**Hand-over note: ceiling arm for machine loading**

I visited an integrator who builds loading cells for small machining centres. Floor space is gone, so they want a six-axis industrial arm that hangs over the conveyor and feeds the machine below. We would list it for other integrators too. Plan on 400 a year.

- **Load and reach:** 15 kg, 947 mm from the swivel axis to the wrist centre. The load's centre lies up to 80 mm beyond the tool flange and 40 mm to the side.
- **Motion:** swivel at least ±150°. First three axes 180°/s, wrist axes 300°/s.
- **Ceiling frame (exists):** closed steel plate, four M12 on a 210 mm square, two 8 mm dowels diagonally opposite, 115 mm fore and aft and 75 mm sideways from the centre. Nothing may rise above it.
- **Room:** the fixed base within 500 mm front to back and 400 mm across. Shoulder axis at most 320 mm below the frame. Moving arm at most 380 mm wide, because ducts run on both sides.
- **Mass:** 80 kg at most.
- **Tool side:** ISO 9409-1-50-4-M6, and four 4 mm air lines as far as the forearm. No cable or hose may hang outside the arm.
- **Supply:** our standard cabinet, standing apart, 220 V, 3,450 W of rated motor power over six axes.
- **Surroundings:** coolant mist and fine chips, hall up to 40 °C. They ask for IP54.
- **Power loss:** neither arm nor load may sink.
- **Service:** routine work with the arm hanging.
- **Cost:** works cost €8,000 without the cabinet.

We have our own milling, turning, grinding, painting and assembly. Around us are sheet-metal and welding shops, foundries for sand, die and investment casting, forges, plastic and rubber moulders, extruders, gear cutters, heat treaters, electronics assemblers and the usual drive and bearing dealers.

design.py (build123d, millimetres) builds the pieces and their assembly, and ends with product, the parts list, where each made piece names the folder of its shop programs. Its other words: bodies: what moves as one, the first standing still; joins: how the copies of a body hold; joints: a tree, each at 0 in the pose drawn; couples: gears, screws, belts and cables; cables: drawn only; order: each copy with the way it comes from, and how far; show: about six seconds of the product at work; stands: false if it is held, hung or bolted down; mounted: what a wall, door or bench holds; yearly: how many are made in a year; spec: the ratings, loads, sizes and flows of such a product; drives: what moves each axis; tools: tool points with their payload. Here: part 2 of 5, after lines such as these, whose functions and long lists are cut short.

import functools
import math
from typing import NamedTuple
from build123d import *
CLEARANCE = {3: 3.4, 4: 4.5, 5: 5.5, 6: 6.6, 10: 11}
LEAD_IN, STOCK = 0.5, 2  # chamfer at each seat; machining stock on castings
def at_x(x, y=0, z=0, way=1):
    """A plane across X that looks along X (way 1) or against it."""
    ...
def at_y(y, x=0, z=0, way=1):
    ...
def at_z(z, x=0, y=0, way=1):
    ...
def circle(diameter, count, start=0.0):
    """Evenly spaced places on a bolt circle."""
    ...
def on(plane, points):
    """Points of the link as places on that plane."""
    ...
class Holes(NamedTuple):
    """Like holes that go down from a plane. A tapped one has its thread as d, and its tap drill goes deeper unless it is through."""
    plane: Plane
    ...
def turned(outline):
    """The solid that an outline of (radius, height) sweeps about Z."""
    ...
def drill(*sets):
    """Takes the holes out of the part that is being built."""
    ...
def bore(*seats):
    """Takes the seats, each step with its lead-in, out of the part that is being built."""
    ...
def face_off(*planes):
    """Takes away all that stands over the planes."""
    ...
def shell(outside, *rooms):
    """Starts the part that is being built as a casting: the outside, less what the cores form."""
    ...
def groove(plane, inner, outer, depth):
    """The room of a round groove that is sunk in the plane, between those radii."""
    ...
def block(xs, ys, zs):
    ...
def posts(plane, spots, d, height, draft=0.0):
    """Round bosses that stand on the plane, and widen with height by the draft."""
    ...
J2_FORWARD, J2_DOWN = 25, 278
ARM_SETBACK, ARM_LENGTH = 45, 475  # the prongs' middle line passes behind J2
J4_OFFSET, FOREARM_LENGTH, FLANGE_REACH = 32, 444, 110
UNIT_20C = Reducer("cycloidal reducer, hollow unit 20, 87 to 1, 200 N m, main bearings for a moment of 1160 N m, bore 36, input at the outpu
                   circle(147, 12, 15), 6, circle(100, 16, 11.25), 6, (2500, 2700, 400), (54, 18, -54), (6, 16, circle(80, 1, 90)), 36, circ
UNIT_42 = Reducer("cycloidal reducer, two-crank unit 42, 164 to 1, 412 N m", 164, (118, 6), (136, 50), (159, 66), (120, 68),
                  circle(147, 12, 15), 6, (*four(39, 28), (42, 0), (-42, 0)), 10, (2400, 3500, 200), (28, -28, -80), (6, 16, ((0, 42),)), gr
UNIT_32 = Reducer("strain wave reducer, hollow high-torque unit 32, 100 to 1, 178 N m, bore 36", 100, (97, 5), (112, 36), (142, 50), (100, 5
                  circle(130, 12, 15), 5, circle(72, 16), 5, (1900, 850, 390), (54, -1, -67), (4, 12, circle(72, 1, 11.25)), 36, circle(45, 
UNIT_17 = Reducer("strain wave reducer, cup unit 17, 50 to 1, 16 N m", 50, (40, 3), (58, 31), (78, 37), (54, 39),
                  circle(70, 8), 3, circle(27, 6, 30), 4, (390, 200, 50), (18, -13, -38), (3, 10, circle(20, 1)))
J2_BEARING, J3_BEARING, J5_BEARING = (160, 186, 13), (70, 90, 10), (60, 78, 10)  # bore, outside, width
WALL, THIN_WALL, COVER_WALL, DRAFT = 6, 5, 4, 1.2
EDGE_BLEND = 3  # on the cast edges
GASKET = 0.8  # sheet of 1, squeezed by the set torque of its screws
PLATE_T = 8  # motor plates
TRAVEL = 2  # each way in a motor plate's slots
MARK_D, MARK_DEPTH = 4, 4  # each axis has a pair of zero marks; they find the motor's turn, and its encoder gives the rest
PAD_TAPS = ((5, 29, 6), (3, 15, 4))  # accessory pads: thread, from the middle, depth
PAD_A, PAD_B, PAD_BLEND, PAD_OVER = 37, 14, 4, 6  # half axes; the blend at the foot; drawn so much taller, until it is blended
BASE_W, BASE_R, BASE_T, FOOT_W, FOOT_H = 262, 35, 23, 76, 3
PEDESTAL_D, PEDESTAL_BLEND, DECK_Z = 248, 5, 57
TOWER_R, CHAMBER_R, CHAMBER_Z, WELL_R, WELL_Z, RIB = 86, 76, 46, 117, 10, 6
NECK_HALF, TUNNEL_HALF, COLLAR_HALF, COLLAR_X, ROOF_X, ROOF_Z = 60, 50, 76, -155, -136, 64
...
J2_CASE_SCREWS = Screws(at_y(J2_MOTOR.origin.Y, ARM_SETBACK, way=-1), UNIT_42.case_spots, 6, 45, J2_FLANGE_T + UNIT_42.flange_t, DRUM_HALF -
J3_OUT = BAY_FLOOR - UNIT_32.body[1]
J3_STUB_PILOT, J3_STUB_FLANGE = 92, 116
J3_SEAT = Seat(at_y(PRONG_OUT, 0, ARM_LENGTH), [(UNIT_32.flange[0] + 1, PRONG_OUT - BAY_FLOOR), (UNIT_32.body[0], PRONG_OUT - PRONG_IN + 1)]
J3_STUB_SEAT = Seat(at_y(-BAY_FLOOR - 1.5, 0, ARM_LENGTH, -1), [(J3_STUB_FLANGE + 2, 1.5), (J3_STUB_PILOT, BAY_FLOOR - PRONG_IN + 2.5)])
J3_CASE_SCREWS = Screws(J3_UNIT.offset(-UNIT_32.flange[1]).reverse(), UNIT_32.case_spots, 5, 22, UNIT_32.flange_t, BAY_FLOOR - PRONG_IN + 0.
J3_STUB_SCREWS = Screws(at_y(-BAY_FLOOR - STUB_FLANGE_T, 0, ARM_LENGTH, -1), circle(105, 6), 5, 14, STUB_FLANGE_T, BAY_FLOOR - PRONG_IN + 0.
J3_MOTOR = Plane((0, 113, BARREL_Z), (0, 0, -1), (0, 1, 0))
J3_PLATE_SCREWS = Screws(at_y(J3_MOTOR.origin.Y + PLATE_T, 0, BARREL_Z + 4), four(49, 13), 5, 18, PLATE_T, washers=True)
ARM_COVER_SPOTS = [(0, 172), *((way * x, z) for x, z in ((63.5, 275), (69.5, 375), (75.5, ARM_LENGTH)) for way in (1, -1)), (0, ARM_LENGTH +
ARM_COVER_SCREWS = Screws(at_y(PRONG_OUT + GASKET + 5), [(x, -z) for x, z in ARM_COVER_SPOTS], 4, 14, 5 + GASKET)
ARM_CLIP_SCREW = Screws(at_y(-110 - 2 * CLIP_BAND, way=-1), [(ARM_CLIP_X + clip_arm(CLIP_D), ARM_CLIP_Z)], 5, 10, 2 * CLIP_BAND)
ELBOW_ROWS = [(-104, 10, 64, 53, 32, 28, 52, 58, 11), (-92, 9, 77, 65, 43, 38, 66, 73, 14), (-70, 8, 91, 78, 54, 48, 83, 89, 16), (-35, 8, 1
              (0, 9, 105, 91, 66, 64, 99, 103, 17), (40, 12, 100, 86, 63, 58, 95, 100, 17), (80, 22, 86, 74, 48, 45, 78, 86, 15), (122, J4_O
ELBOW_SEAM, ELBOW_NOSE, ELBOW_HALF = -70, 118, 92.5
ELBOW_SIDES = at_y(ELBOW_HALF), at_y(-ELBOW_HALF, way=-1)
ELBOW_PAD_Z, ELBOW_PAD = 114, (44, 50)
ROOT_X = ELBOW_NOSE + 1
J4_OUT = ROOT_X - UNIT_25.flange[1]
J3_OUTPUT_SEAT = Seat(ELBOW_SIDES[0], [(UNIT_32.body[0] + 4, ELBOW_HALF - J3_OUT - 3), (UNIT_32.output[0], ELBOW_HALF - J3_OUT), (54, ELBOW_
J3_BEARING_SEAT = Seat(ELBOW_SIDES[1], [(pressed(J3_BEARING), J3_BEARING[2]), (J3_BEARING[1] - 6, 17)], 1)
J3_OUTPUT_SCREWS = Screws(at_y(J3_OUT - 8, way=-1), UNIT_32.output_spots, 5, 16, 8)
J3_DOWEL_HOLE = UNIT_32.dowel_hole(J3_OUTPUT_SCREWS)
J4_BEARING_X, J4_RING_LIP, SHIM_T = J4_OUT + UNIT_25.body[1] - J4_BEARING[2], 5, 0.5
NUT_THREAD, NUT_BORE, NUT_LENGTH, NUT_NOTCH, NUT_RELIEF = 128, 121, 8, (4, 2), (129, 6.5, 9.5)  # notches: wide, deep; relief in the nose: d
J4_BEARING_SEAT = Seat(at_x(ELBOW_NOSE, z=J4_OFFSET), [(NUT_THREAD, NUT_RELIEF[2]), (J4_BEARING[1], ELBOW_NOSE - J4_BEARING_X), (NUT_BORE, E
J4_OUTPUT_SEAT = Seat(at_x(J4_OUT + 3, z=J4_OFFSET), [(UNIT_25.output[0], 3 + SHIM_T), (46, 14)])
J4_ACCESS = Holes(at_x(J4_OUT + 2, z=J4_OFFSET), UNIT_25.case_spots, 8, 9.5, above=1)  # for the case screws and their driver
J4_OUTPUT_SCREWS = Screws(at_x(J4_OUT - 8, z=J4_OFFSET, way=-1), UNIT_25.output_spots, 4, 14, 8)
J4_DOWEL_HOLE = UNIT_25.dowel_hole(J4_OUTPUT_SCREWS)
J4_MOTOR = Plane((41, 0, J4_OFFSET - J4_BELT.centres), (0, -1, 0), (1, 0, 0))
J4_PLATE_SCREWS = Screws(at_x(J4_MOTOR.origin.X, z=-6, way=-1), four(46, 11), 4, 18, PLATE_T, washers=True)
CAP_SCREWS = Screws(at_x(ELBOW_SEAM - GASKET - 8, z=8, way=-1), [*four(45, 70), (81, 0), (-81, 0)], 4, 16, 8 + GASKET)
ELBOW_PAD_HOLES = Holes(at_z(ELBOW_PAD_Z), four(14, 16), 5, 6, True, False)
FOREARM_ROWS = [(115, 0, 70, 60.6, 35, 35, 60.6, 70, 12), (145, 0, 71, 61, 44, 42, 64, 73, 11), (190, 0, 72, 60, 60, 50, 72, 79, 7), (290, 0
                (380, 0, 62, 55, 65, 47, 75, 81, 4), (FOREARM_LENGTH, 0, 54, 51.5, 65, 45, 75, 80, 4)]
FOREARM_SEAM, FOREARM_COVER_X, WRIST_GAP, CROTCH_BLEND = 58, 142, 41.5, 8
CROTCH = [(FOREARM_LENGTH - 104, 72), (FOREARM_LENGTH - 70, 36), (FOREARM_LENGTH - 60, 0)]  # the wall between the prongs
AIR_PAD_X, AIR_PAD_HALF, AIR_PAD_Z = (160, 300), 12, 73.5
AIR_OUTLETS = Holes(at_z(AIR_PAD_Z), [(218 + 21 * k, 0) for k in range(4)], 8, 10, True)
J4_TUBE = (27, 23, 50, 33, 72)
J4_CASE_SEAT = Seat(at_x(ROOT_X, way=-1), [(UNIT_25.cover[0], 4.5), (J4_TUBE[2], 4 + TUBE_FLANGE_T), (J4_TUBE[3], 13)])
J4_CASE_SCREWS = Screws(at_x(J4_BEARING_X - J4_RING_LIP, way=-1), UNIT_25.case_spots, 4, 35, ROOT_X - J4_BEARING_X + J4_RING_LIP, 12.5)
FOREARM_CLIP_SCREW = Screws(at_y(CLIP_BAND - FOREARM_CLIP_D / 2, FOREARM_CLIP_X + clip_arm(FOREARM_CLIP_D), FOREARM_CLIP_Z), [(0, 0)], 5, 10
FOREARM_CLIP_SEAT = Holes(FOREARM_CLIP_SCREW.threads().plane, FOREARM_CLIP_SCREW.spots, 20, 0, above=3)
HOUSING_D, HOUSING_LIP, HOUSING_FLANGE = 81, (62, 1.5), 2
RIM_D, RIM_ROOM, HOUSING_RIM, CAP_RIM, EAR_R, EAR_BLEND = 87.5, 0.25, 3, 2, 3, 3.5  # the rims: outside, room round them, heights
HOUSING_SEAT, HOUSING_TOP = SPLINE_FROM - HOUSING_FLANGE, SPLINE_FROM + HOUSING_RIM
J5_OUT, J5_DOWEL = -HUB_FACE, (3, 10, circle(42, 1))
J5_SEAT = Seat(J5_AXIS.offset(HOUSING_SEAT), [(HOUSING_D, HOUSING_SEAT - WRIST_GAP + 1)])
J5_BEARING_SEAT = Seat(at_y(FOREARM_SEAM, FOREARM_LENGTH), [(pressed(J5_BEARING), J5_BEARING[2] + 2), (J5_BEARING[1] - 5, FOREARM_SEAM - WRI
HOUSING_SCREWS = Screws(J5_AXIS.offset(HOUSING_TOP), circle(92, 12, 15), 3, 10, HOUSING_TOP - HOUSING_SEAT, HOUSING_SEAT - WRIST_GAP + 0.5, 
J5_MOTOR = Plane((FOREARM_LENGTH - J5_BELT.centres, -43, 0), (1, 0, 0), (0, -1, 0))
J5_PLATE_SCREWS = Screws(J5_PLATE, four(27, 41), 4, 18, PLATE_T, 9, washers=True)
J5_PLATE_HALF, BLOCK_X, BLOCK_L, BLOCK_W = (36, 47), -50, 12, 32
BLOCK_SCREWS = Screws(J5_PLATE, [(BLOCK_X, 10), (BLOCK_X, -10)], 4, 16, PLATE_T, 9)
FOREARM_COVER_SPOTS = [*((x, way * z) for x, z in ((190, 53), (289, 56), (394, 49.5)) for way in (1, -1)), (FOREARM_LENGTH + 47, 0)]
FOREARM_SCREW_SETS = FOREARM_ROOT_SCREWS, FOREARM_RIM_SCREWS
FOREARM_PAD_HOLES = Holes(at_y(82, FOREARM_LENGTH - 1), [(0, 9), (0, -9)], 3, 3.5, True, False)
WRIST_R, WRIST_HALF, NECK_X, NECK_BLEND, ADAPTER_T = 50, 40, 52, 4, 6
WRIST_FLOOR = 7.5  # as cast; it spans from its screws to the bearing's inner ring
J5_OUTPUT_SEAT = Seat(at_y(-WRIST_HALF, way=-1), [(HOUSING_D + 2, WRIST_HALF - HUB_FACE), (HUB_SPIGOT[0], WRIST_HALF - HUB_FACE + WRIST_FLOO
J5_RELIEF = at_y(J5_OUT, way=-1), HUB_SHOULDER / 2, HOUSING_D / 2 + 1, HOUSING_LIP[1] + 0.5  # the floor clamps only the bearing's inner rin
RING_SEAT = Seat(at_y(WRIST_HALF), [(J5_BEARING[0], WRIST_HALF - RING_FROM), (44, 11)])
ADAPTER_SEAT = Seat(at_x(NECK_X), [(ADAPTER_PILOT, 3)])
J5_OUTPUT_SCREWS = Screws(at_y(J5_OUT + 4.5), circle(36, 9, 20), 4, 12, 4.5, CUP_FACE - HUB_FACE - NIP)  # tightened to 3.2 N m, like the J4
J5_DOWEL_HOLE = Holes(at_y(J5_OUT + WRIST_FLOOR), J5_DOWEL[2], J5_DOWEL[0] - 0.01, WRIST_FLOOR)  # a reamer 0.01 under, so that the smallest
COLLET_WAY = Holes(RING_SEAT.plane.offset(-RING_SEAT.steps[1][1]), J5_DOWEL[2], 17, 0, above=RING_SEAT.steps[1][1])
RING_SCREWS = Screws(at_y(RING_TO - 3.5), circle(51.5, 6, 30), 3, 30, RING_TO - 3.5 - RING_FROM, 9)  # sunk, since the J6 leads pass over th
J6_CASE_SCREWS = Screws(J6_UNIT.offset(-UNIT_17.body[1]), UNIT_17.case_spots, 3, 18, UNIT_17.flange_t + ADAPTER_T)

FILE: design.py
# ================================================================ flowing bodies
ALONG_Z = Plane.XY  # rows along Z, depth in X
ALONG_X = Plane((0, 0, 0), (0, 0, 1), (1, 0, 0))  # rows along X, depth in Z
SIDE = at_y(0, way=-1)  # sketches in X and Z
SECTIONS = 30  # in each loft


def corner(before, at, after, length):
    """Three control points that round a corner over that length."""
    return [at + (before - at).normalized() * length, at, at + (after - at).normalized() * length]


def smooth(net):
    """The cubic curve that follows a net of control points, from its second point to its last but one."""
    on = [(a + b * 4 + c) / 6 for a, b, c in zip(net, net[1:], net[2:])]
    return Edge.make_spline(on, [(net[2] - net[0]) / 2, (net[-1] - net[-3]) / 2], parameters=list(range(len(on))), scale=False)


def half_section(row, way):
    """The front (way 1) or rear half of a link's outline, from crown to crown."""
    place, middle, depth, flank, flank_y, face, face_y, crown, blend = row
    a, b, c, d = Vector(depth, 0), Vector(flank, flank_y), Vector(face, face_y), Vector(0, crown)
    quarter = [*corner(a, b, c, blend), *corner(b, c, d, blend), d]
    quarter.append(Vector(-quarter[-2].X, quarter[-2].Y))
    net = [Vector(p.X, -p.Y) for p in quarter[::-1]] + [a] + quarter
    return smooth([Vector(middle + way * p.X, way * p.Y, place) for p in net])


def even(rows, level=False):
    """Rows at even steps, on curves that pass through the given ones and never overshoot them. level: they run out square to the last row."""
    steps = [b[0] - a[0] for a, b in zip(rows, rows[1:])]
    rates = [[(v - u) / h for u, v in zip(a, b)] for a, b, h in zip(rows, rows[1:], steps)]
    slopes = [rates[0], *([2 * p * q / (p + q) if p * q > 0 else 0 for p, q in zip(a, b)] for a, b in zip(rates, rates[1:])), rates[-1]]
    if level:
        slopes[-1] = [1] + [0] * (len(rows[0]) - 1)
    out = []
    for i in range(SECTIONS):
        s, k = i * sum(steps) / (SECTIONS - 1), 0
        while k < len(steps) - 1 and s > steps[k]:
            s, k = s - steps[k], k + 1
        t, h = s / steps[k], steps[k]
        out.append([(1 + 2 * t) * (1 - t) ** 2 * a + t * (1 - t) ** 2 * h * p + t * t * (3 - 2 * t) * b + t * t * (t - 1) * h * q
                    for a, b, p, q in zip(rows[k], rows[k + 1], slopes[k], slopes[k + 1])])
    return out


def inset(rows, wall):
    """The rows of the room that lies a wall inside."""
    near = [(rows[max(k - 1, 0)], rows[min(k + 1, len(rows) - 1)]) for k in range(len(rows))]
    walls = [wall * math.hypot(1, max(abs(b[1] - a[1]) + abs(b[2] - a[2]), abs(b[7] - a[7])) / (b[0] - a[0])) for a, b in near]
    return [(s, m, a - w, b - w, by - 0.45 * w, c - 0.45 * w, cy - w, d - w, r * (1 - w / 60)) for (s, m, a, b, by, c, cy, d, r), w in zip(rows, walls)]


def link_body(rows, plane, ends=()):
    """A smooth solid through the rows. ends: the first (0) or last (-1) row swings half a turn about its level axis and closes the body."""
    laid = even(rows, -1 in ends) if len(rows) > 2 else rows
    solid = Solid.make_loft([Wire([half_section(row, 1), half_section(row, -1)]) for row in laid])
    for end in ends:
        rim = half_section(rows[end], 1)
        half = Face(Wire([rim, Edge.make_line(rim @ 1, rim @ 0)]))
        solid = solid.fuse(Solid.revolve(half, 180, Axis((rows[end][1], 0, rows[end][0]), (0, -1 if end else 1, 0))))
    return solid.solid().transform_shape(plane.reverse_transform)


def hollow_section(row, way, reach=110):
    """A trough with a flat floor and blended walls, open toward the arm's front (way 1) or back."""
    place, floor, half, spread, high = row
    side = [(reach, half + spread), *((high * h, half + spread * w) for h, w in ((2, 1), (1.4, 1), (0.9, 1), (0.4, 0.78), (0.05, 0.3), (0, 0)))]
    net = [*side, (0, 0), *((x, -y) for x, y in side[::-1])]
    trough = smooth([Vector(way * (floor + x), y, place) for x, y in net])
    far = [p + Vector(way * 2.5 * reach, 0, 0) for p in (trough @ 1, trough @ 0)]
    return Wire([trough, *(Edge.make_line(p, q) for p, q in zip([trough @ 1, *far], [*far, trough @ 0]))])


def arm_outline(grow=0.0):
    """The upper arm from the side: drum, swept front, tapering prongs and their round end."""
    taper = math.asin((PRONG_R - BAY_R) / (ARM_LENGTH - BAY_Z))
    drum, elbow, corners = Vector(ARM_SETBACK, 0), Vector(0, ARM_LENGTH), []
    for way, radius in ((1, SWEEP_R), (-1, BACK_R)):
        out, along = Vector(way * math.cos(taper), -math.sin(taper)), Vector(way * math.sin(taper), math.cos(taper))
        across = (elbow - drum).dot(out) + PRONG_R + radius
        centre = drum + out * across + along * math.sqrt((DRUM_R + radius) ** 2 - across ** 2)
        to_drum = (drum - centre).normalized()
        corners.append([centre + to_drum * (radius - grow), centre + (to_drum - out).normalized() * (radius - grow), centre - out * (radius - grow), elbow + out * (PRONG_R + grow)])
    front, back = corners
    return Face(Wire([Edge.make_three_point_arc(*front[:3]), Edge.make_line(*front[2:]), Edge.make_three_point_arc(front[3], elbow + Vector(0, PRONG_R + grow), back[3]),
                      Edge.make_line(back[3], back[2]), Edge.make_three_point_arc(*back[2::-1]), Edge.make_three_point_arc(back[0], drum - Vector(0, DRUM_R + grow), front[0])]))


def bay_outline(grow):
    """The outline of a prong's bay, in X and Z."""
    taper = math.asin((PRONG_R - BAY_R) / (ARM_LENGTH - BAY_Z))
    small, large = [[Vector(way * r * math.cos(taper), z - r * math.sin(taper)) if way else Vector(0, z + end * r) for way in (1, 0, -1)]
                    for z, r, end in ((BAY_Z, BAY_R + grow, -1), (ARM_LENGTH, PRONG_R + grow, 1))]
    return Face(Wire([Edge.make_three_point_arc(*small), Edge.make_line(small[2], large[2]), Edge.make_three_point_arc(*large[::-1]), Edge.make_line(large[0], small[0])]))


def oval_pad(plane, height, spread, over=0):
    """An accessory pad: it has its size in the plane, and its foot spreads out below."""
    return Solid.make_loft([Wire.make_ellipse(PAD_A + grow, PAD_B + grow, plane.offset(up)) for grow, up in ((-spread * over / height, over), (spread, -height))], True)


def pad_holes(plane):
    return [Holes(plane, [(u, 0), (-u, 0)], size, depth, True, False) for size, u, depth in PAD_TAPS]


# ================================================================ base
def lid_outline(grow=0.0):
    with BuildSketch() as outline:
        Circle(LID_R + grow)
        with Locations((BOX_FRONT + 0.5 - 40 * grow, 0)):
            Rectangle(-BOX_FRONT, 2 * (NECK_HALF + 1 + grow), align=(Align.MIN, Align.CENTER))
    return outline.sketch


@functools.cache
def base_outside():
    top, end = DECK_Z + STOCK, BOX_FRONT - STOCK - 1
    with BuildPart() as base:
        with BuildSketch(at_z(FOOT_H)):
            RectangleRounded(BASE_W, BASE_W, BASE_R)
        extrude(amount=BASE_T - FOOT_H, taper=DRAFT)
        with BuildSketch(at_z(FOOT_H)):  # feet
            RectangleRounded(BASE_W, BASE_W, BASE_R)
            Rectangle(BASE_W - 2 * FOOT_W, BASE_W, mode=Mode.SUBTRACT)
            Rectangle(BASE_W, BASE_W - 2 * FOOT_W, mode=Mode.SUBTRACT)
            Circle(WELL_R, mode=Mode.SUBTRACT)
        extrude(amount=-FOOT_H - STOCK, taper=3)
        add(posts(at_z(FOOT_H), [(0, 0)], PEDESTAL_D + 2, top - FOOT_H, -DRAFT))
        fillet(min(edges().filter_by_position(Axis.Z, BASE_T - 0.1, BASE_T + 0.1).filter_by(lambda edge: edge.is_closed), key=lambda edge: edge.length), PEDESTAL_BLEND)
        with BuildSketch(at_z(top)):  # wells between tower and pedestal
            Circle(WELL_R)
            Circle(TOWER_R, mode=Mode.SUBTRACT)
            Rectangle(2 * WELL_R, 2 * NECK_HALF, align=(Align.MAX, Align.CENTER), mode=Mode.SUBTRACT)
            with PolarLocations(TOWER_R, 1, 80):
                Rectangle(WELL_R, RIB, mode=Mode.SUBTRACT)
            Rectangle(GREASE_RIB, WELL_R + 1, align=(Align.CENTER, Align.MAX), mode=Mode.SUBTRACT)
            with Locations([(STOP_R, way * sum(STOP_RIBS) / 2) for way in (1, -1)]):
                Rectangle(TOWER_R, STOP_RIBS[1] - STOP_RIBS[0], mode=Mode.SUBTRACT)
            fillet(vertices(), 5)
        extrude(amount=WELL_Z - top, taper=1.5, mode=Mode.SUBTRACT)
        fillet(edges().filter_by_position(Axis.Z, WELL_Z - 0.1, WELL_Z + 0.1), 3)
        for start, half, height in ((-TOWER_R, NECK_HALF, top), (ROOF_X, NECK_HALF, ROOF_Z), (COLLAR_X, COLLAR_HALF, top)):  # neck, its roof and its collar
            with BuildSketch(at_z(FOOT_H, end)):
                Rectangle(start - end, 2 * half, align=(Align.MIN, Align.CENTER))
            extrude(amount=height - FOOT_H, taper=DRAFT)
        add(posts(at_z(top), [(0, 0)], 2 * J1_BOSS_R + 4, J1_SEAT.plane.origin.Z - DECK_Z, -10))
    return base.part


@functools.cache
def base_room():
    """What the core forms: the belt's chamber and tunnel."""
    with BuildPart() as room:
        with BuildSketch(at_z(FOOT_H - 1)):
            Circle(CHAMBER_R)
            Rectangle(20 - BOX_FRONT, 2 * TUNNEL_HALF, align=(Align.MAX, Align.CENTER))
        extrude(amount=CHAMBER_Z - FOOT_H + 1, taper=1.5)
        fillet(edges().group_by(Axis.Z)[-1], 2)
        add(posts(GUARD_SEATS.plane.offset(STOCK).reverse(), [(x, y + math.copysign(2, y)) for x, y in GUARD_SCREWS.spots], 13, 30, 1.5), mode=Mode.SUBTRACT)
        add(posts(J1_INLET.plane.reverse(), [(0, 0)], GREASE_RIB - 1, J1_INLET_WAY.depth + 6), mode=Mode.SUBTRACT)
        with BuildSketch(at_z(CHAMBER_Z, ROOF_X + 4)):
            Rectangle(60, 2 * TUNNEL_HALF - 8, align=(Align.MAX, Align.CENTER))
        extrude(amount=J1_PLATE_Z - STOCK - CHAMBER_Z, taper=10)
        add(posts(at_z(CHAMBER_Z), [(0, 0)], J1_SEAT.steps[1][0] - 2 * STOCK, 20, -2))
    return room.part


def j1_plate_seat():
    with BuildSketch(at_z(J1_PLATE_Z, BOX_FRONT)) as seat:
        RectangleRounded(76, 2 * TUNNEL_HALF - 4, 7.5)
    return seat.sketch


def stop_room(z, length, radius=7.5):
    """The pocket for the stop pin's bar, or the slot in which its blade can bend."""
    with BuildSketch(at_z(z, STOP_R)) as room:
        RectangleRounded(STOP_T + 2, length, radius)
    return room.sketch


def make_base():
    with BuildPart() as base:
        shell(base_outside(), base_room())
        face_off(at_z(0, way=-1), at_x(BOX_FRONT, way=-1))
        with BuildSketch(at_z(DECK_Z)):
            with Locations((ROOF_X, 0)):
                Rectangle(BASE_W + 20, BASE_W, align=(Align.MIN, Align.CENTER))
            Circle(J1_BOSS_R, mode=Mode.SUBTRACT)
        extrude(amount=ROOF_Z - DECK_Z, mode=Mode.SUBTRACT)
        add(posts(J1_SEAT.plane, [(0, 0)], 2 * J1_BOSS_R, 3), mode=Mode.SUBTRACT)
        extrude(at_z(0) * lid_outline(0.5), LID_Z, mode=Mode.SUBTRACT)
        extrude(j1_plate_seat(), -PLATE_T - STOCK, mode=Mode.SUBTRACT)
        add([block((BOX_FRONT - 1, ROOF_X + 1), (y - WASHER_LANE / 2, y + WASHER_LANE / 2), (J1_PLATE_SCREWS.plane.origin.Z, ROOF_Z + 1)) for x, y in J1_PLATE_SCREWS.spots[1:3]], mode=Mode.SUBTRACT)
        extrude(slots(J1_PLATE_SCREWS, False), -J1_PLATE_SCREWS.grip, mode=Mode.SUBTRACT)
        extrude(stop_room(STOP_SEAT_Z, STOP_POCKET, POCKET_R), -STOP_SEAT_Z, mode=Mode.SUBTRACT)
        extrude(stop_room(STOP_SEAT_Z, STOP_SLOT), DECK_Z - STOP_SEAT_Z, mode=Mode.SUBTRACT)
        drill(BOLT_SEATS, J1_HEADS, GUARD_SEATS, BASE_MARK, J1_INLET_SEAT)
        bore(J1_SEAT)
        drill(BOLT_HOLES, DOWEL_HOLES, J1_DOWEL_HOLE, J1_OUTPUT_SCREWS.clearance(), J1_INLET, *(screws.threads() for screws in (GUARD_SCREWS, LID_SCREWS, BOX_SCREWS, STOP_SCREWS)))
        drill(J1_INLET_WAY)
        drill(J1_INLET_PORT)
    return base.part


BOX_RIM = at_x(BOX_BACK - STOCK, BOX_Y, BOX_Z)  # as cast


def box_outline(x, wall=0, radius=BOX_R):
    """The outline of the box, or of the room a wall inside, across that place."""
    near, far, top = BOX_NEAR - wall, BOX_FAR + wall, BOX_TOP + wall
    with BuildSketch(at_x(x)) as outline:
        Polygon((far, top), (near, top), *((y, box_bottom(y) - wall) for y in (near, BOX_KNEE, far)), align=None)
        fillet(vertices().filter_by(lambda v: abs(v.X - BOX_KNEE) > 1), radius)
    return outline.sketch


@functools.cache
def box_outside():
    with BuildPart() as box:
        extrude(box_outline(BOX_RIM.origin.X), BOX_FRONT - BOX_BACK + 2 * STOCK, taper=DRAFT)
    return box.part


@functools.cache
def box_room():
    """What the core forms."""
    inside = BOX_FRONT - BOX_FLOOR - BOX_RIM.origin.X
    with BuildPart() as room:
        extrude(box_outline(BOX_RIM.origin.X, BOX_WALL, 5), inside, taper=DRAFT)
        fillet(edges().group_by(Axis.X)[-1], 2)
        boss_r, boss_length, run_out = PANEL_BOSS
        for y, z in PANEL_PLACES:  # a boss for each screw runs out into the wall
            foot = Vector(BOX_RIM.origin.X, y, z)
            end = foot + (boss_length, 0, 0)
            tip = end + (run_out, math.copysign(2, y - BOX_Y) * (abs(y - BOX_Y) > 100), math.copysign(2, z - BOX_Z) * (z != BOX_Z))
            add(Solid.make_loft([Wire.make_circle(r, at_x(*place)) for r, place in ((boss_r, foot), (boss_r, end), (0.5, tip))], True), mode=Mode.SUBTRACT)
        for seats in (BOARD_SEATS, EARTH_BLOCK_SEATS):
            add(posts(seats.plane.offset(STOCK).reverse(), seats.spots, 8, 9, 3), mode=Mode.SUBTRACT)
        add(posts(EARTH_SEAT.plane.offset(STOCK).reverse(), EARTH_SEAT.spots, 12, EARTH_BOSS + STOCK + 1, 3), mode=Mode.SUBTRACT)
        with BuildSketch(at_x(BOX_FRONT - BOX_FLOOR, 0, 33)):  # way for belt, plate, guard and harness
            RectangleRounded(2 * TUNNEL_HALF + 1, 47, 3)
        extrude(amount=BOX_FLOOR + STOCK + 1, taper=3)
    return room.part


@functools.cache
def make_connector_box():
    with BuildPart() as box:
        shell(box_outside(), box_room())
        face_off(at_x(BOX_FRONT), at_x(BOX_BACK, way=-1))
        drill(BOARD_SEATS, EARTH_BLOCK_SEATS, EARTH_SEAT)
        drill(BOX_SCREWS.clearance(), PANEL_SCREWS.threads(), BOARD_SCREWS.threads(), EARTH_BLOCK_SCREWS.threads(), BOX_EARTH_SCREW.threads())
    return box.part


# ================================================================ shoulder
@functools.cache
def shoulder_skin():
    return link_body(SHOULDER_ROWS, ALONG_Z, ends=(-1,))


@functools.cache
def fork_gap(wall=0):
    """The room between the cheeks, with the crowned saddle as its floor."""
    with BuildPart() as gap:
        with BuildSketch(Plane.YZ):
            with Locations((0, SADDLE_Z - wall)):
                Rectangle(2 * (FORK_HALF + wall), 320, align=(Align.CENTER, Align.MIN))
            fillet(vertices().group_by(Axis.Y)[0], SADDLE_BLEND + wall)
        revolve(axis=Axis((0, 0, SADDLE_Z - SADDLE_R), (0, 1, 0)))
    return gap.part


@functools.cache
def shoulder_outside():
    with BuildPart() as shoulder:
        add(shoulder_skin())
        add(oval_pad(SHOULDER_PAD.offset(1.5), 9.5, 4, PAD_OVER))
        fillet(edges(Select.NEW), PAD_BLEND)
        with BuildSketch(Plane(CHEEK.origin, (1, 0, 0), (0, 0, 1))):  # the recess, with its rounded rim
            Polygon((0, 0), (RECESS_R, 0), (RECESS_R + 3, 12), (RECESS_RIM - 2, 18), (RECESS_RIM + 14, 22), (0, 22), align=None)
            fillet(vertices().filter_by(lambda v: v.X > 1 and v.Y < 21), 4)
        revolve(axis=Axis(CHEEK.origin, (0, 1, 0)), mode=Mode.SUBTRACT)
        face_off(SHOULDER_RIM.offset(STOCK), SHOULDER_PAD.offset(STOCK))
    return shoulder.part


def j2_mark():
    """The zero mark of J2, in the edge of the near cheek."""
    return posts(at_y(FORK_HALF - 1, J2_FORWARD + DRUM_R, J2_DOWN), [(0, 0)], MARK_D + 1, MARK_DEPTH + 2)

@functools.cache
def shoulder_room():
    """What the core forms."""
    near, far = at_y(0, J2_FORWARD, J2_DOWN), at_y(0, J2_FORWARD, J2_DOWN, -1)
    with BuildPart() as ribs:
        add(fork_gap(WALL))
        floor = [(18, -STOCK), (81, -STOCK), (85, -4), (150, -34), (150, -27), (87, 3), (78, 10), (36, 10), (33, 12), (18, 12)]
        add(turned([(r, J1_FLOOR + z) for r, z in floor]))
        add(block(*LUG_PAD))
        with BuildSketch(J1_DRAIN.plane.offset(STOCK + 2)):  # rib of the J1 outlet
            SlotCenterPoint((0, -DRAIN_RIB / 2), (0, 0), DRAIN_RIB)
        extrude(amount=SHOULDER_SEAM + UNIT_20C.flange[0] / 2 - STOCK)
        add(posts(J1_DRAIN.plane.reverse(), [(0, 0)], DRAIN_RIB - 8, J1_DRAIN_WAY.depth + 8))
        add(block((-100, 100), (SHOULDER_SEAM + WALL, -150), (40, 96)))
        add(posts(far.offset(FORK_HALF), [(0, 0)], 187, 40))
        add(posts(J2_OUTPUT_SEAT.plane.reverse(), [(0, 0)], 2 * RECESS_R - 1, 60, 17))
        add(posts(near.offset(FORK_HALF), [(0, 0)], CUP_D + 2 * WALL, CUP_FLOOR + WALL - FORK_HALF))  # the cup round the J2 reducer shuts the cheek
        add(oval_pad(SHOULDER_PAD.offset(-14).reverse(), 12, 4))
        add(posts(SHOULDER_RIM.offset(-16), SHOULDER_COVER_SCREWS.spots + SHOULDER_TOP_SCREWS.spots + [SHOULDER_EARTH_SPOT], 13, 30) + posts(CHEEK_LOOP.offset(-17), SHOULDER_CLIP_SCREW.spots, 13, 17 + STOCK))
        add(posts(far.offset(80), [(0, 0)], J2_STUB_PILOT - 2 * STOCK, 60), mode=Mode.SUBTRACT)
        add(posts(near.offset(80), [(0, 0)], CUP_D, CUP_FLOOR - 80), mode=Mode.SUBTRACT)
        add(posts(near.offset(J2_OUT - 8), [(0, 0)], HUB_POCKET, RECESS_Y - J2_OUT, -10), mode=Mode.SUBTRACT)
    with BuildPart() as room:
        add(link_body([(50, *inset(SHOULDER_ROWS, WALL)[0][1:]), *inset(SHOULDER_ROWS, WALL)[1:]], ALONG_Z, ends=(-1,)))
        face_off(SHOULDER_RIM.offset(STOCK + 1))
        add(ribs.part, mode=Mode.SUBTRACT)
    return room.part


def lug_foot(play=0.0):
    """The foot of the stop lug, on the floor of its pocket."""
    with BuildSketch(at_z(LUG_SEAT_Z, -LUG_R, way=-1)) as foot:
        SlotOverall(LUG_FOOT - play, LUG_W - play, 90)
    return foot.sketch


def make_shoulder():
    with BuildPart() as shoulder:
        shell(shoulder_outside(), fork_gap())
        fillet(edges(Select.NEW).filter_by(GeomType.BSPLINE), FORK_BLEND)
        add(j2_mark(), mode=Mode.SUBTRACT)
        add(shoulder_room(), mode=Mode.SUBTRACT, clean=False)
        face_off(at_z(SHOULDER_TOP, way=-1), SHOULDER_RIM, SHOULDER_PAD)
        extrude(lug_foot(), LUG_SEAT_Z - LUG_FOOT_Z, mode=Mode.SUBTRACT)
        drill(J1_CASE_FACE, WASHER_SEATS, GREASE_SEAT, SKIRT_MARK, SHOULDER_CLIP_SEAT)
        bore(J1_CASE_SEAT, J2_OUTPUT_SEAT, J2_STUB_SEAT)
        drill(J2_OUTPUT_SCREWS.clearance(), J2_DOWEL_HOLE, GREASE_PORT, J1_DRAIN, *pad_holes(SHOULDER_PAD),
              *(screws.threads() for screws in (J1_CASE_SCREWS, LUG_SCREWS, J2_STUB_SCREWS, SHOULDER_COVER_SCREWS, SHOULDER_TOP_SCREWS, SHOULDER_CLIP_SCREW, SHOULDER_EARTH_SCREW)))
        drill(J1_DRAIN_WAY)
        drill(J1_DRAIN_PORT)
    return shoulder.part


@functools.cache
def shoulder_cover_casting():
    """Its outside, and what the core forms."""
    rim = SHOULDER_RIM.offset(GASKET - STOCK)
    with BuildPart() as cover:
        add(shoulder_skin())
        face_off(rim.reverse(), Plane((0, SHOULDER_SEAM, SHOULDER_TOP), (1, 0, 0), (0, -0.04, -1)))
    with BuildPart() as room:
        add(link_body(inset(SHOULDER_ROWS, COVER_WALL), ALONG_Z, ends=(-1,)))
        face_off(rim.offset(-1).reverse(), Plane((0, SHOULDER_SEAM, 90), (1, 0, 0), (0, -0.5, -1)))
        add(posts(rim.offset(-2), SHOULDER_COVER_SCREWS.spots, 11, 60, 1.5), mode=Mode.SUBTRACT)
    return cover.part, room.part


@functools.cache
def make_shoulder_cover():
    with BuildPart() as cover:
        shell(*shoulder_cover_casting())
        face_off(SHOULDER_RIM.offset(GASKET).reverse())
        drill(SHOULDER_COVER_SCREWS.counterbores(30), SHOULDER_TOP_SCREWS.counterbores(20))
        drill(SHOULDER_COVER_SCREWS.clearance(), SHOULDER_TOP_SCREWS.clearance())
    return cover.part


# ================================================================ upper arm
@functools.cache
def arm_outside():
    wide, bay_end = PRONG_OUT + STOCK, Axis((0, 0, BAY_Z), (0, 1, 0))
    with BuildPart() as arm:
        extrude(SIDE * arm_outline(PRONG_OUT * math.tan(math.radians(DRAFT))), wide, both=True, taper=DRAFT)
        with BuildSketch(at_z(BAY_Z), mode=Mode.PRIVATE) as flare:
            with BuildLine():
                bell = Spline(FLARE, tangents=[(0.3, -1), (1, 0)])
                Polyline(bell @ 1, (400, DRUM_HALF), (400, wide + 5), (FLARE[0][0] - 1.5, wide + 5), bell @ 0)
            make_face()
        waist = revolve(flare.sketch, bay_end, 180, mode=Mode.SUBTRACT)
        fillet(edges(Select.NEW), EDGE_BLEND)
        mirror(waist, Plane.XZ, mode=Mode.SUBTRACT)
        fillet(edges(Select.NEW), EDGE_BLEND)
        add([posts(side.plane.offset(-1), side.spots, 2 * (DRUM_R - EDGE_BLEND), STOCK + 1, -5)[0] for side in DRUM_SIDES])
    return arm.part


@functools.cache
def arm_gap():
    """The room between the prongs, which runs out round the motor's barrel into a hollow in front and behind."""
    front, back = [Solid.make_loft([hollow_section(row, way) for row in even(rows, True)]) for rows, way in ((FRONT_HOLLOW, 1), (BACK_HOLLOW, -1))]
    with BuildPart() as gap:
        add(Solid.revolve(Face(hollow_section(FRONT_HOLLOW[-1], 1)), 180, Axis((0, 0, BARREL_Z), (0, -1, 0))))
        add([front, back], clean=False)
        with BuildSketch(Plane.YZ):
            with BuildLine():
                arch = Spline(ARCH, tangents=[(0.25, 1), (0, 1)])
                Polyline(arch @ 1, (PRONG_IN, 600), (-PRONG_IN, 600), (-PRONG_IN, ARCH[-1][1]))
                mirror(arch, Plane.YZ)
                Line(arch @ 0, (-ARCH[0][0], ARCH[0][1]))
            make_face()
        extrude(amount=170, both=True, mode=Mode.INTERSECT, clean=False)
    return gap.part


def prong_edges():
    """The long edges that the gap has just left on the two prongs."""
    return edges(Select.NEW).filter_by(lambda edge: edge.length > 20)


def j3_mark():
    """The zero mark of J3, in the edge of the far prong."""
    return posts(at_y(1 - PRONG_IN, 0, ARM_LENGTH + J3_MARK_R, -1), [(0, 0)], MARK_D + 1, MARK_DEPTH + 3)


@functools.cache
def arm_room():
    """What the core forms."""
    drum, elbow = at_y(0, ARM_SETBACK), at_y(0, 0, ARM_LENGTH)
    with BuildPart() as bays:
        for way in (1, -1):
            bay = Solid.extrude(at_y(way * (BAY_FLOOR - 2), way=-1) * bay_outline(-BAY_WALL), (0, way * (PRONG_OUT + STOCK - BAY_FLOOR + 3), 0))
            add(bay.fillet(3, bay.edges().group_by(Axis.Y)[0 if way > 0 else -1]))
            add(posts(at_y(way * 90, way=way), [(x, -way * z) for x, z in ARM_COVER_SPOTS], 12, 60), mode=Mode.SUBTRACT)
        add(posts(elbow.offset(90), [(0, 0)], 2 * PRONG_R, BAY_FLOOR + STOCK - 90) + posts(elbow.reverse().offset(90), [(0, 0)], J3_STUB_FLANGE + 8, BAY_FLOOR + 1.5 - 90), mode=Mode.SUBTRACT)
        add([block((way * 43, way * 70), (90, J3_MOTOR.origin.Y + STOCK), (BARREL_Z - 18, BARREL_Z + 26)) for way in (1, -1)], mode=Mode.SUBTRACT)
        add(posts(ARM_CLIP_SCREW.plane.offset(-2 * CLIP_BAND + STOCK).reverse(), on(at_y(0), [p.position for p in ARM_CLIP_SCREW.places()]), 14, 14), mode=Mode.SUBTRACT)
        for way in (1, -1):
            with BuildSketch(at_y(way * 90, 0, BARREL_Z - 9, way)):
                RectangleRounded(*MOTOR_WINDOW, 10)
            extrude(amount=20)
        add(posts(elbow.offset(PRONG_IN - 4), [(0, 0)], UNIT_32.body[0] - 2 * STOCK, 20) + posts(elbow.reverse().offset(PRONG_IN - 4), [(0, 0)], J3_STUB_PILOT - 2 * STOCK, 20))
    inner, seat, web, raw = DRUM_R - WALL, J2_BEARING[1] / 2 - 4 - STOCK, UNIT_42.body[0] / 2 - STOCK, DRUM_HALF + STOCK + 1
    with BuildPart() as room:
        add(turned([(0, -raw), (seat + 4, -raw), (seat + 4, -79.5), (seat, -79.5), (seat, -72), (inner, -64), (inner, 78), (inner - 6, 84), (87, 84),
                    (81, J2_CASE_Y - STOCK), (web, J2_CASE_Y - STOCK), (web, raw), (0, raw)]).moved(drum.location))
        add(link_body(WAIST_ROWS, ALONG_Z, ends=(-1,)))
        add(bays.part)
    return room.part


J2_CASE_FACE = Holes(J2_CASE_SEAT.plane, [(0, 0)], 170, 0, above=3)
ARM_CLIP_SEAT = Holes(ARM_CLIP_SCREW.threads().plane, ARM_CLIP_SCREW.spots, 16, 0, above=3)
J3_PADS = (49, 22, 16)  # from the middle, half the distance between the end centres, width
DRUM_MARK = Holes(at_y(DRUM_HALF, ARM_SETBACK), circle(2 * DRUM_R + 2, 1, -math.degrees(math.atan2(ARM_SETBACK, ARM_LENGTH))), MARK_D, MARK_DEPTH, above=1)


def make_upper_arm():
    with BuildPart() as arm:
        shell(arm_outside(), arm_gap())
        fillet(prong_edges(), EDGE_BLEND)
        add(j3_mark(), mode=Mode.SUBTRACT, clean=False)
        add(arm_room(), mode=Mode.SUBTRACT, clean=False)
        face_off(at_y(PRONG_OUT), at_y(-PRONG_OUT, way=-1))
        for way in (1, -1):  # pads of the J3 plate
            with BuildSketch(at_y(J3_MOTOR.origin.Y, way * J3_PADS[0], J3_PLATE_SCREWS.plane.origin.Z)):
                SlotCenterToCenter(2 * J3_PADS[1], J3_PADS[2], 90)
            extrude(amount=4, mode=Mode.SUBTRACT)
        drill(*DRUM_SIDES)
        drill(J2_CASE_FACE, ARM_CLIP_SEAT, DRUM_MARK)
        bore(J2_CASE_SEAT, J2_BEARING_SEAT, J3_SEAT, J3_STUB_SEAT)
        drill(ARM_COVER_SCREWS.threads(), FAR_COVER_SCREWS.threads(),
              *(screws.threads() for screws in (J2_CASE_SCREWS, J3_CASE_SCREWS, J3_STUB_SCREWS, J3_PLATE_SCREWS, ARM_CLIP_SCREW)))
    return arm.part


FAR_COVER_SCREWS = ARM_COVER_SCREWS._replace(plane=at_y(-ARM_COVER_SCREWS.plane.origin.Y, way=-1), spots=ARM_COVER_SPOTS)
ARM_COVER_SEATS = at_y(ARM_COVER_SCREWS.grip - GASKET)  # the cover has its rim at Y = 0


@functools.cache
def arm_cover_casting():
    """Its outside, and what the core forms."""
    rim = at_y(-STOCK, way=-1)
    with BuildPart() as room:
        add(link_body(inset(ARM_COVER_ROWS, COVER_WALL), ALONG_Z, ends=(0, -1)).moved(Pos(0, -STOCK - 0.5, 0)))
        face_off(rim.offset(1))
        add(posts(rim.reverse().offset(-2), ARM_COVER_SCREWS.spots, 12, 30, 2), mode=Mode.SUBTRACT)
    with BuildPart() as cover:
        add(link_body(ARM_COVER_ROWS, ALONG_Z, ends=(0, -1)).moved(Pos(0, -STOCK - 0.5, 0)))
        add([oval_pad(at_y(ARM_PADS_Y + 1.5, 0, z), 12.5, 5, PAD_OVER) for z in ARM_PADS_Z])
        fillet(edges(Select.NEW), PAD_BLEND)
        face_off(rim, at_y(ARM_PADS_Y + 1.5))
    return cover.part, room.part


@functools.cache
def make_arm_cover():
    with BuildPart() as cover:
        shell(*arm_cover_casting())
        face_off(at_y(0, way=-1), at_y(ARM_PADS_Y))
        drill(ARM_COVER_SCREWS.counterbores(20, ARM_COVER_SEATS))
        drill(ARM_COVER_SCREWS.clearance(ARM_COVER_SEATS), *(holes for z in ARM_PADS_Z for holes in pad_holes(at_y(ARM_PADS_Y, 0, z))))
    return cover.part


# ================================================================ elbow
@functools.cache
def elbow_skin():
    return link_body(ELBOW_ROWS, ALONG_X)


@functools.cache
def elbow_outside():
    with BuildPart() as elbow:
        add(elbow_skin())
        face_off(*(side.offset(STOCK) for side in ELBOW_SIDES), at_x(ELBOW_SEAM - 4, way=-1))
        with BuildSketch(at_y(0, 0, ELBOW_PAD_Z + STOCK)):
            Rectangle(ELBOW_PAD[0] + 1, 16, align=(Align.CENTER, Align.MIN))
        extrude(amount=ELBOW_PAD[1] / 2, both=True, taper=2)
    return elbow.part


@functools.cache
def elbow_room():
    """What the core forms."""
    nose, near, far = at_x(0, z=J4_OFFSET), at_y(0), at_y(0, way=-1)
    with BuildPart() as ribs:
        add(turned([(21, J4_OUT - 10), (35, J4_OUT - 10), (40, J4_OUT - 7), (130, J4_OUT - 7), (130, J4_OUT + 2), (45, J4_OUT + 2), (43, J4_OUT + 4.5), (36, J4_OUT + 4.5), (36, J4_OUT + 2),
                    (21, J4_OUT + 2)]).moved(nose.location))  # bulkhead
        add(turned([(NUT_BORE / 2 - STOCK, J4_BEARING_X - 4), (NUT_BORE / 2 + 2, J4_BEARING_X - 7), (130, J4_BEARING_X - 7), (130, 130), (NUT_BORE / 2 - STOCK, 130)]).moved(nose.location))  # stock of the J4 bearing's seat
        add(turned([(0, J3_OUT - 10), (42, J3_OUT - 10), (47, J3_OUT - 6), (57, J3_OUT - 4), (63, J3_OUT + 4), (63, ELBOW_HALF - 5), (130, ELBOW_HALF - 5), (130, 110), (0, 110)]).moved(near.location))  # cup for the J3 unit
        add(turned([(0, ELBOW_HALF - 16), (48, ELBOW_HALF - 16), (53, ELBOW_HALF - 5), (130, ELBOW_HALF - 5), (130, 110), (0, 110)]).moved(far.location))
        add([block((J4_MOTOR.origin.X + PLATE_T - STOCK, J4_OUT - 3), (way * 41, way * 51), (-23, 11)) for way in (1, -1)])  # feet of the J4 plate
        add(posts(at_x(ELBOW_SEAM - 10, z=8), CAP_SCREWS.spots, 12, 26))
        add(block((-24, 24), (-26, 26), (ELBOW_PAD_Z - 11, 130)))
    with BuildPart() as room:
        add(link_body([*inset(ELBOW_ROWS, THIN_WALL)[1:-1], (126, *inset(ELBOW_ROWS, THIN_WALL)[-1][1:])], ALONG_X))
        face_off(at_x(ELBOW_SEAM - 5, way=-1))
        add(ribs.part, mode=Mode.SUBTRACT)
        add(turned([(0, 50), (25, 50), (25, J3_OUT + STOCK), (46, J3_OUT + STOCK), (46, J3_OUT + 5), (56, J3_OUT + 5), (56, ELBOW_HALF + STOCK + 1), (0, ELBOW_HALF + STOCK + 1)]).moved(near.location))
        add(posts(far.offset(70), [(0, 0)], J3_BEARING[1] - 6 - 2 * STOCK, ELBOW_HALF + STOCK - 69))
    return room.part


J3_HEADS, J4_HEADS = Holes(J3_OUTPUT_SCREWS.plane, [(0, 0)], 90, 0, above=3), Holes(J4_OUTPUT_SCREWS.plane, [(0, 0)], 76, 0, above=3)
J4_OUTPUT_FACE = Holes(J4_OUTPUT_SEAT.plane, [(0, 0)], 92, 0, above=3)
ELBOW_MARK = Holes(at_y(66, ELBOW_NOSE + 0.5), [(0, -J4_OFFSET)], MARK_D + 1, 0, above=8)
J3_MARK = Holes(at_y(-84.5, 0, J3_MARK_R, -1), [(0, 0)], MARK_D, 0, above=6)


def make_elbow():
    with BuildPart() as elbow:
        shell(elbow_outside(), elbow_room())
        face_off(at_x(ELBOW_NOSE), at_x(ELBOW_SEAM, way=-1), at_z(ELBOW_PAD_Z), *ELBOW_SIDES)
        add([block((J4_MOTOR.origin.X, J4_MOTOR.origin.X + PLATE_T), (way * 40, way * 52), (-24, 12)) for way in (1, -1)], mode=Mode.SUBTRACT)
        drill(J3_HEADS, J4_HEADS, J4_OUTPUT_FACE, ELBOW_MARK, J3_MARK)
        bore(J3_OUTPUT_SEAT, J3_BEARING_SEAT, J4_OUTPUT_SEAT, J4_BEARING_SEAT)
        add(posts(J4_BEARING_SEAT.plane.offset(-NUT_RELIEF[2]), [(0, 0)], NUT_RELIEF[0], NUT_RELIEF[2] - NUT_RELIEF[1]), mode=Mode.SUBTRACT, clean=False)
        drill(J3_OUTPUT_SCREWS.clearance(), J3_DOWEL_HOLE, J4_OUTPUT_SCREWS.clearance(), J4_DOWEL_HOLE, J4_ACCESS, J4_PLATE_SCREWS.threads(), CAP_SCREWS.threads(), ELBOW_PAD_HOLES)
    return elbow.part


@functools.cache
def elbow_cap_casting():
    """Its outside, and what the core forms."""
    rim = at_x(ELBOW_SEAM - GASKET + STOCK)
    with BuildPart() as room:
        add(link_body(inset(ELBOW_ROWS, COVER_WALL), ALONG_X))
        face_off(rim.offset(1), at_x(ELBOW_ROWS[0][0] + COVER_WALL, way=-1))
        add(posts(at_x(ELBOW_SEAM + 3, z=8, way=-1), CAP_SCREWS.spots, 13, 40, 2), mode=Mode.SUBTRACT)
    with BuildPart() as cap:
        add(elbow_skin())
        face_off(rim)
    return cap.part, room.part


@functools.cache
def make_elbow_cap():
    with BuildPart() as cap:
        shell(*elbow_cap_casting())
        face_off(at_x(ELBOW_SEAM - GASKET))
        drill(CAP_SCREWS.counterbores(25))
        drill(CAP_SCREWS.clearance())
    return cap.part


# ================================================================ forearm
@functools.cache
def forearm_skin():
    return link_body(FOREARM_ROWS, ALONG_X, ends=(-1,))


@functools.cache
def wrist_gap(wall=0):
    """The room between the forearm's prongs, where the wrist swings."""
    nose = [(x - 1.3 * wall, z) for x, z in CROTCH]
    with BuildPart() as gap:
        with BuildSketch(SIDE):
            with BuildLine():
                crotch = Spline([*nose, *((x, -z) for x, z in nose[-2::-1])])
                Polyline(crotch @ 1, (nose[0][0], -80), (520, -80), (520, 80), (nose[0][0], 80), crotch @ 0)
            make_face()
        extrude(amount=100 if wall else WRIST_GAP, both=True)
        if not wall:  # blends into the prongs, and the zero mark of J5
            fillet(edges().filter_by(GeomType.BSPLINE), CROTCH_BLEND)
            add(posts(at_y(WRIST_GAP - 1, FOREARM_LENGTH + FOREARM_ROWS[-1][2]), [(0, 0)], MARK_D + 1, MARK_DEPTH + 1))
    return gap.part


@functools.cache
def forearm_outside():
    with BuildPart() as forearm:
        add(forearm_skin())
        add([block((FOREARM_COVER_X + STOCK, 520), (way * (FOREARM_SEAM + STOCK), way * 100), (-90, 90)) for way in (1, -1)], mode=Mode.SUBTRACT)
        with BuildSketch(at_y(0, AIR_PAD_X[0], AIR_PAD_Z + STOCK)):
            Rectangle(AIR_PAD_X[1] - AIR_PAD_X[0], 10, align=Align.MIN)
        extrude(amount=AIR_PAD_HALF, both=True, taper=3)
    return forearm.part


@functools.cache
def forearm_room():
    """What the core forms."""
    motor_x, deck = J5_MOTOR.origin.X, J5_MOTOR.origin.Y
    with BuildPart() as ribs:
        add(wrist_gap(THIN_WALL))
        add(block((100, ROOT_X + 12), (-90, 90), (-90, 90)))
        add([block((100, FOREARM_COVER_X + 7), (way * (FOREARM_SEAM - THIN_WALL), way * 90), (-90, 90)) for way in (1, -1)])
        with BuildSketch(at_y(deck + 8, motor_x, way=-1)):  # deck of the J5 motor
            with Locations((BLOCK_X - 9, 0)):
                Rectangle(150, 160, align=(Align.MIN, Align.CENTER))
            with Locations((-3, 0)):
                RectangleRounded(76, 64, 6, mode=Mode.SUBTRACT)
        extrude(amount=8 + STOCK)
        for way in (1, -1):
            add(posts(at_y(way * (FOREARM_SEAM - 15), way=way), FOREARM_COVER_SPOTS[:4], 11, 30))
            add([block((x - 5.5, x + 5.5), (way * (FOREARM_SEAM - 15), way * 75), (z, 1.4 * z)) for x, z in FOREARM_COVER_SPOTS[:4]])
        add(block((207, 292), (-9, 9), (AIR_PAD_Z - 9.5, 90)))
        x, y, z = FOREARM_CLIP_SEAT.plane.origin  # tab of the harness clamp
        add([*posts(at_y(y + STOCK, x, z, -1), [(0, 0)], 13, 14), block((x - 6, x + 6), (y - 8, y - 2), (z, -90))])
    with BuildPart() as room:
        add(link_body(inset(FOREARM_ROWS, THIN_WALL), ALONG_X))
        face_off(at_y(FOREARM_SEAM + STOCK + 1), at_y(-FOREARM_SEAM - STOCK - 1, way=-1))
        add(ribs.part, mode=Mode.SUBTRACT)
        add(posts(at_x(FOREARM_ROWS[0][0] - 1), [(0, 0)], J4_TUBE[3] - 2 * STOCK, 20))
    return room.part


def prong_bores():
    """The cored bores in the forearm's prongs."""
    return [*posts(at_y(WRIST_GAP - 4, FOREARM_LENGTH), [(0, 0)], J5_BEARING[1] - 5 - 2 * STOCK, 24), *posts(at_y(4 - WRIST_GAP, FOREARM_LENGTH, way=-1), [(0, 0)], HOUSING_D - 2 * STOCK, 24)]


FOREARM_MARK = ELBOW_MARK._replace(spots=[(0, 0)])


def j5_plate_seat():
    with BuildSketch(J5_MOTOR) as seat:
        with Locations((BLOCK_X - BLOCK_L, 0)):
            RectangleRounded(106, 2 * J5_PLATE_HALF[1] + 6, 7.5, align=(Align.MIN, Align.CENTER))
    return seat.sketch


def housing_flange(room=0.0):
    """The rim of the J5 housing with its ears; with room, the pocket for it."""
    with BuildSketch() as flange:
        Circle(RIM_D / 2 + room)
        with Locations(HOUSING_SCREWS.spots):
            Circle(EAR_R + room)
        fillet(vertices().filter_by(lambda v: abs(math.hypot(v.X, v.Y) - RIM_D / 2 - room) < 0.001 and abs(v.Y) > 1), EAR_BLEND - room)
    return flange.sketch

def make_forearm():
    with BuildPart() as forearm:
        shell(forearm_outside(), wrist_gap(), [forearm_room(), *prong_bores()])
        face_off(at_x(ROOT_X, way=-1), at_z(AIR_PAD_Z))
        add([block((FOREARM_COVER_X, 520), (way * FOREARM_SEAM, way * 100), (-90, 90)) for way in (1, -1)], mode=Mode.SUBTRACT, clean=False)
        extrude(j5_plate_seat(), FOREARM_SEAM + J5_MOTOR.origin.Y + STOCK, mode=Mode.SUBTRACT)
        extrude(J5_SEAT.plane * housing_flange(RIM_ROOM), FOREARM_SEAM - HOUSING_SEAT, mode=Mode.SUBTRACT)
        drill(FOREARM_CLIP_SEAT)
        bore(J4_CASE_SEAT, J5_SEAT, J5_BEARING_SEAT)
        drill(AIR_OUTLETS, FOREARM_MARK, *(screws.threads(at_y(way * FOREARM_SEAM, way=way)) for way in (1, -1) for screws in FOREARM_SCREW_SETS),
              *(screws.threads() for screws in (J4_CASE_SCREWS, HOUSING_SCREWS, J5_PLATE_SCREWS, BLOCK_SCREWS, FOREARM_CLIP_SCREW)))
    return forearm.part


@functools.cache
def forearm_cover_casting():
    """Its outside, and what the core forms."""
    rim = at_y(FOREARM_SEAM + GASKET - STOCK, way=-1)
    with BuildPart() as room:
        add(link_body(inset(FOREARM_ROWS, COVER_WALL), ALONG_X, ends=(-1,)))
        face_off(rim.offset(1), Plane((FOREARM_COVER_X + 6, FOREARM_SEAM, 0), (0, 0, 1), (-1, 0.1, 0)))
        add(posts(rim.reverse().offset(-1), FOREARM_COVER_SPOTS, 9, 30, 2), mode=Mode.SUBTRACT)
    with BuildPart() as cover:
        add(forearm_skin())
        with BuildSketch(FOREARM_PAD_HOLES.plane.offset(-6)):
            SlotCenterToCenter(18, 15, 90)
        extrude(amount=6 + PAD_OVER, taper=20)
        fillet(edges(Select.NEW), EDGE_BLEND)
        face_off(rim, FOREARM_PAD_HOLES.plane.offset(1.5), Plane((FOREARM_COVER_X + 0.8, FOREARM_SEAM, 0), (0, 0, 1), (-1, 0.03, 0)))
    return cover.part, room.part


@functools.cache
def make_forearm_cover():
    with BuildPart() as cover:
        shell(*forearm_cover_casting())
        face_off(at_y(FOREARM_SEAM + GASKET, way=-1), FOREARM_PAD_HOLES.plane)
        drill(*(screws.counterbores(20) for screws in FOREARM_SCREW_SETS))
        drill(*(screws.clearance() for screws in FOREARM_SCREW_SETS), FOREARM_PAD_HOLES)
    return cover.part


# ================================================================ wrist
@functools.cache
def wrist_outside():
    neck_r = UNIT_17.flange[0] / 2
    with BuildPart() as wrist:
        with BuildSketch(SIDE):
            Circle(WRIST_R + 0.5)
        extrude(amount=WRIST_R, both=True, taper=DRAFT)
        add(turned([(0, 10), (neck_r + 0.8, 10), (neck_r, NECK_X + 3.5), (0, NECK_X + 3.5)]).moved(at_x(0).location))
        fillet(edges(Select.NEW), NECK_BLEND)
        face_off(at_y(WRIST_HALF + STOCK), at_y(-WRIST_HALF - STOCK, way=-1))
    return wrist.part


@functools.cache
def wrist_room():
    """What the core forms."""
    with BuildPart() as room:
        with BuildSketch(at_y(J5_OUT + WRIST_FLOOR)):
            Circle(WRIST_R - THIN_WALL)
        extrude(amount=51)
        fillet(edges().filter_by(GeomType.CIRCLE), 2)
        with BuildSketch(at_x(20, 3)):
            Rectangle(51, 44)
            fillet(vertices().group_by(Axis.X)[-1], 10)
            fillet(vertices().group_by(Axis.X)[0], 6)
        extrude(amount=NECK_X - 15)
        add(posts(at_y(20), [(0, 0)], RING_SEAT.steps[1][0] - 2 * STOCK, WRIST_HALF + STOCK - 19))
    return room.part


def wrist_cup():
    """The cored cup of the J5 output."""
    wide, deep = J5_OUTPUT_SEAT.steps[0]
    outline = [(0, STOCK + 1), (wide / 2 - STOCK, STOCK + 1), (wide / 2 - STOCK - 1, STOCK - deep), (0, STOCK - deep)]
    return turned(outline).moved(J5_OUTPUT_SEAT.plane.location)


J5_HEADS = Holes(J5_OUTPUT_SCREWS.plane, J5_OUTPUT_SCREWS.spots, 7.8, 0, above=WRIST_FLOOR - J5_OUTPUT_SCREWS.grip + 1)


def make_wrist_body():
    with BuildPart() as wrist:
        shell(wrist_outside(), wrist_room())
        face_off(at_y(WRIST_HALF), at_y(-WRIST_HALF, way=-1), at_x(NECK_X))
        bore(J5_OUTPUT_SEAT, RING_SEAT, ADAPTER_SEAT)
        add(groove(*J5_RELIEF), mode=Mode.SUBTRACT, clean=False)
        drill(J5_HEADS, COLLET_WAY)
        drill(J5_OUTPUT_SCREWS.clearance(), J5_DOWEL_HOLE, RING_SCREWS.threads(), J6_CASE_SCREWS.threads())
    return wrist.part


# ================================================================ sheet pieces and gaskets
def slots(screws, across):
    """Slots for those screws, which let a motor plate move along X (across: along Y) to tension its belt."""
    with BuildSketch(screws.plane) as sketch:
        with Locations(screws.spots):
            SlotCenterToCenter(2 * TRAVEL, CLEARANCE[screws.size], 90 * across)
    return sketch.sketch


def make_base_lid():
    with BuildPart() as lid:
        extrude(at_z(LID_Z - LID_T) * lid_outline(), LID_T)
        drill(LID_SCREWS.clearance())
    return lid.part


def make_belt_guard():
    with BuildPart() as guard:
        with BuildSketch(at_z(GUARD_Z)):
            RectangleRounded(-GUARD_TAIL, 2 * GUARD_HALF, 15, align=(Align.MAX, Align.CENTER))
            Circle(GUARD_R)
            Circle(J1_TUBE[0] / 2 + 0.75, mode=Mode.SUBTRACT)
            with Locations([(x, way * (TIE_HALF + 0.5)) for x in TIE_XS for way in (1, -1)]):  # for the ties
                RectangleRounded(TIE_W + 2, 4, 1, mode=Mode.SUBTRACT)
        extrude(amount=-GUARD_T)
        drill(GUARD_SCREWS.clearance())
    return guard.part


def make_connector_panel():
    with BuildPart() as panel:
        extrude(box_outline(PANEL.origin.X), PANEL_T)
        drill(*(Holes(PANEL, on(PANEL, [(0, socket.y, socket.z)]), socket.hole, PANEL_T) for socket in SOCKETS))
        drill(PANEL_SCREWS.clearance(), SOCKET_SCREWS.clearance(), AIR_INLETS, PANEL_EARTH_HOLE)
    return panel.part


def faired(wire):
    """The wire with each free curve drawn through evenly spaced points."""
    def fair(edge):
        count = 3 + int(edge.length / 4)
        return Edge.make_spline([edge @ (k / count) for k in range(count + 1)])
    return Wire([fair(edge) if edge.geom_type == GeomType.BSPLINE else edge for edge in wire.edges()])


def gasket(cover, axis, end):
    """A gasket with the outline and the holes of the cover's rim, and round corners in its window."""
    rim = cover.faces().filter_by(axis).sort_by(axis)[end]
    window = max(rim.inner_wires(), key=lambda wire: wire.length).order_edges()
    sharp = [a @ 1 for a, b in zip(window, [*window[1:], window[0]]) if (a % 1).get_angle(b % 0) > 20]
    with BuildPart() as sheet:
        extrude(Face(faired(rim.outer_wire()), [faired(wire) for wire in rim.inner_wires()]), GASKET, dir=rim.normal_at())
        fillet([edge for edge in edges().filter_by(axis) if any((edge.center() - corner).length < GASKET for corner in sharp)], 1)
    return sheet.part


def make_panel_gasket():
    with BuildPart() as sheet:
        add(gasket(make_connector_box(), Axis.X, 0))
        drill(PANEL_SCREWS.clearance())
    return sheet.part


def make_shoulder_gasket():
    return gasket(make_shoulder_cover(), Axis.Y, -1)


def make_arm_gasket():
    return gasket(make_arm_cover(), Axis.Y, 0)


def make_elbow_gasket():
    return gasket(make_elbow_cap(), Axis.X, -1)


def make_forearm_gasket():
    return gasket(make_forearm_cover(), Axis.Y, 0)


# ================================================================ motor plates
J1_PLATE_OUTLINE = [(-140, 47), (-176, 47), (-182, 36), (-261, 36)]
J3_PLATE_OUTLINE = [(-42, 42), (-25, 42), (-25, 56.5), (17, 56.5), (17, 42), (42, 42)]
J4_PLATE_OUTLINE = [(-30, 29), (-10, 36), (9, 52), (45, 52)]
J4_PLATE_EAR = [(-30, 29), (-10, 36), (4, 69), (19, 69), (26, 52), (45, 52)]
J5_PLATE_OUTLINE = [(-J5_PLATE_HALF[0], J5_PLATE_HALF[1]), J5_PLATE_HALF]
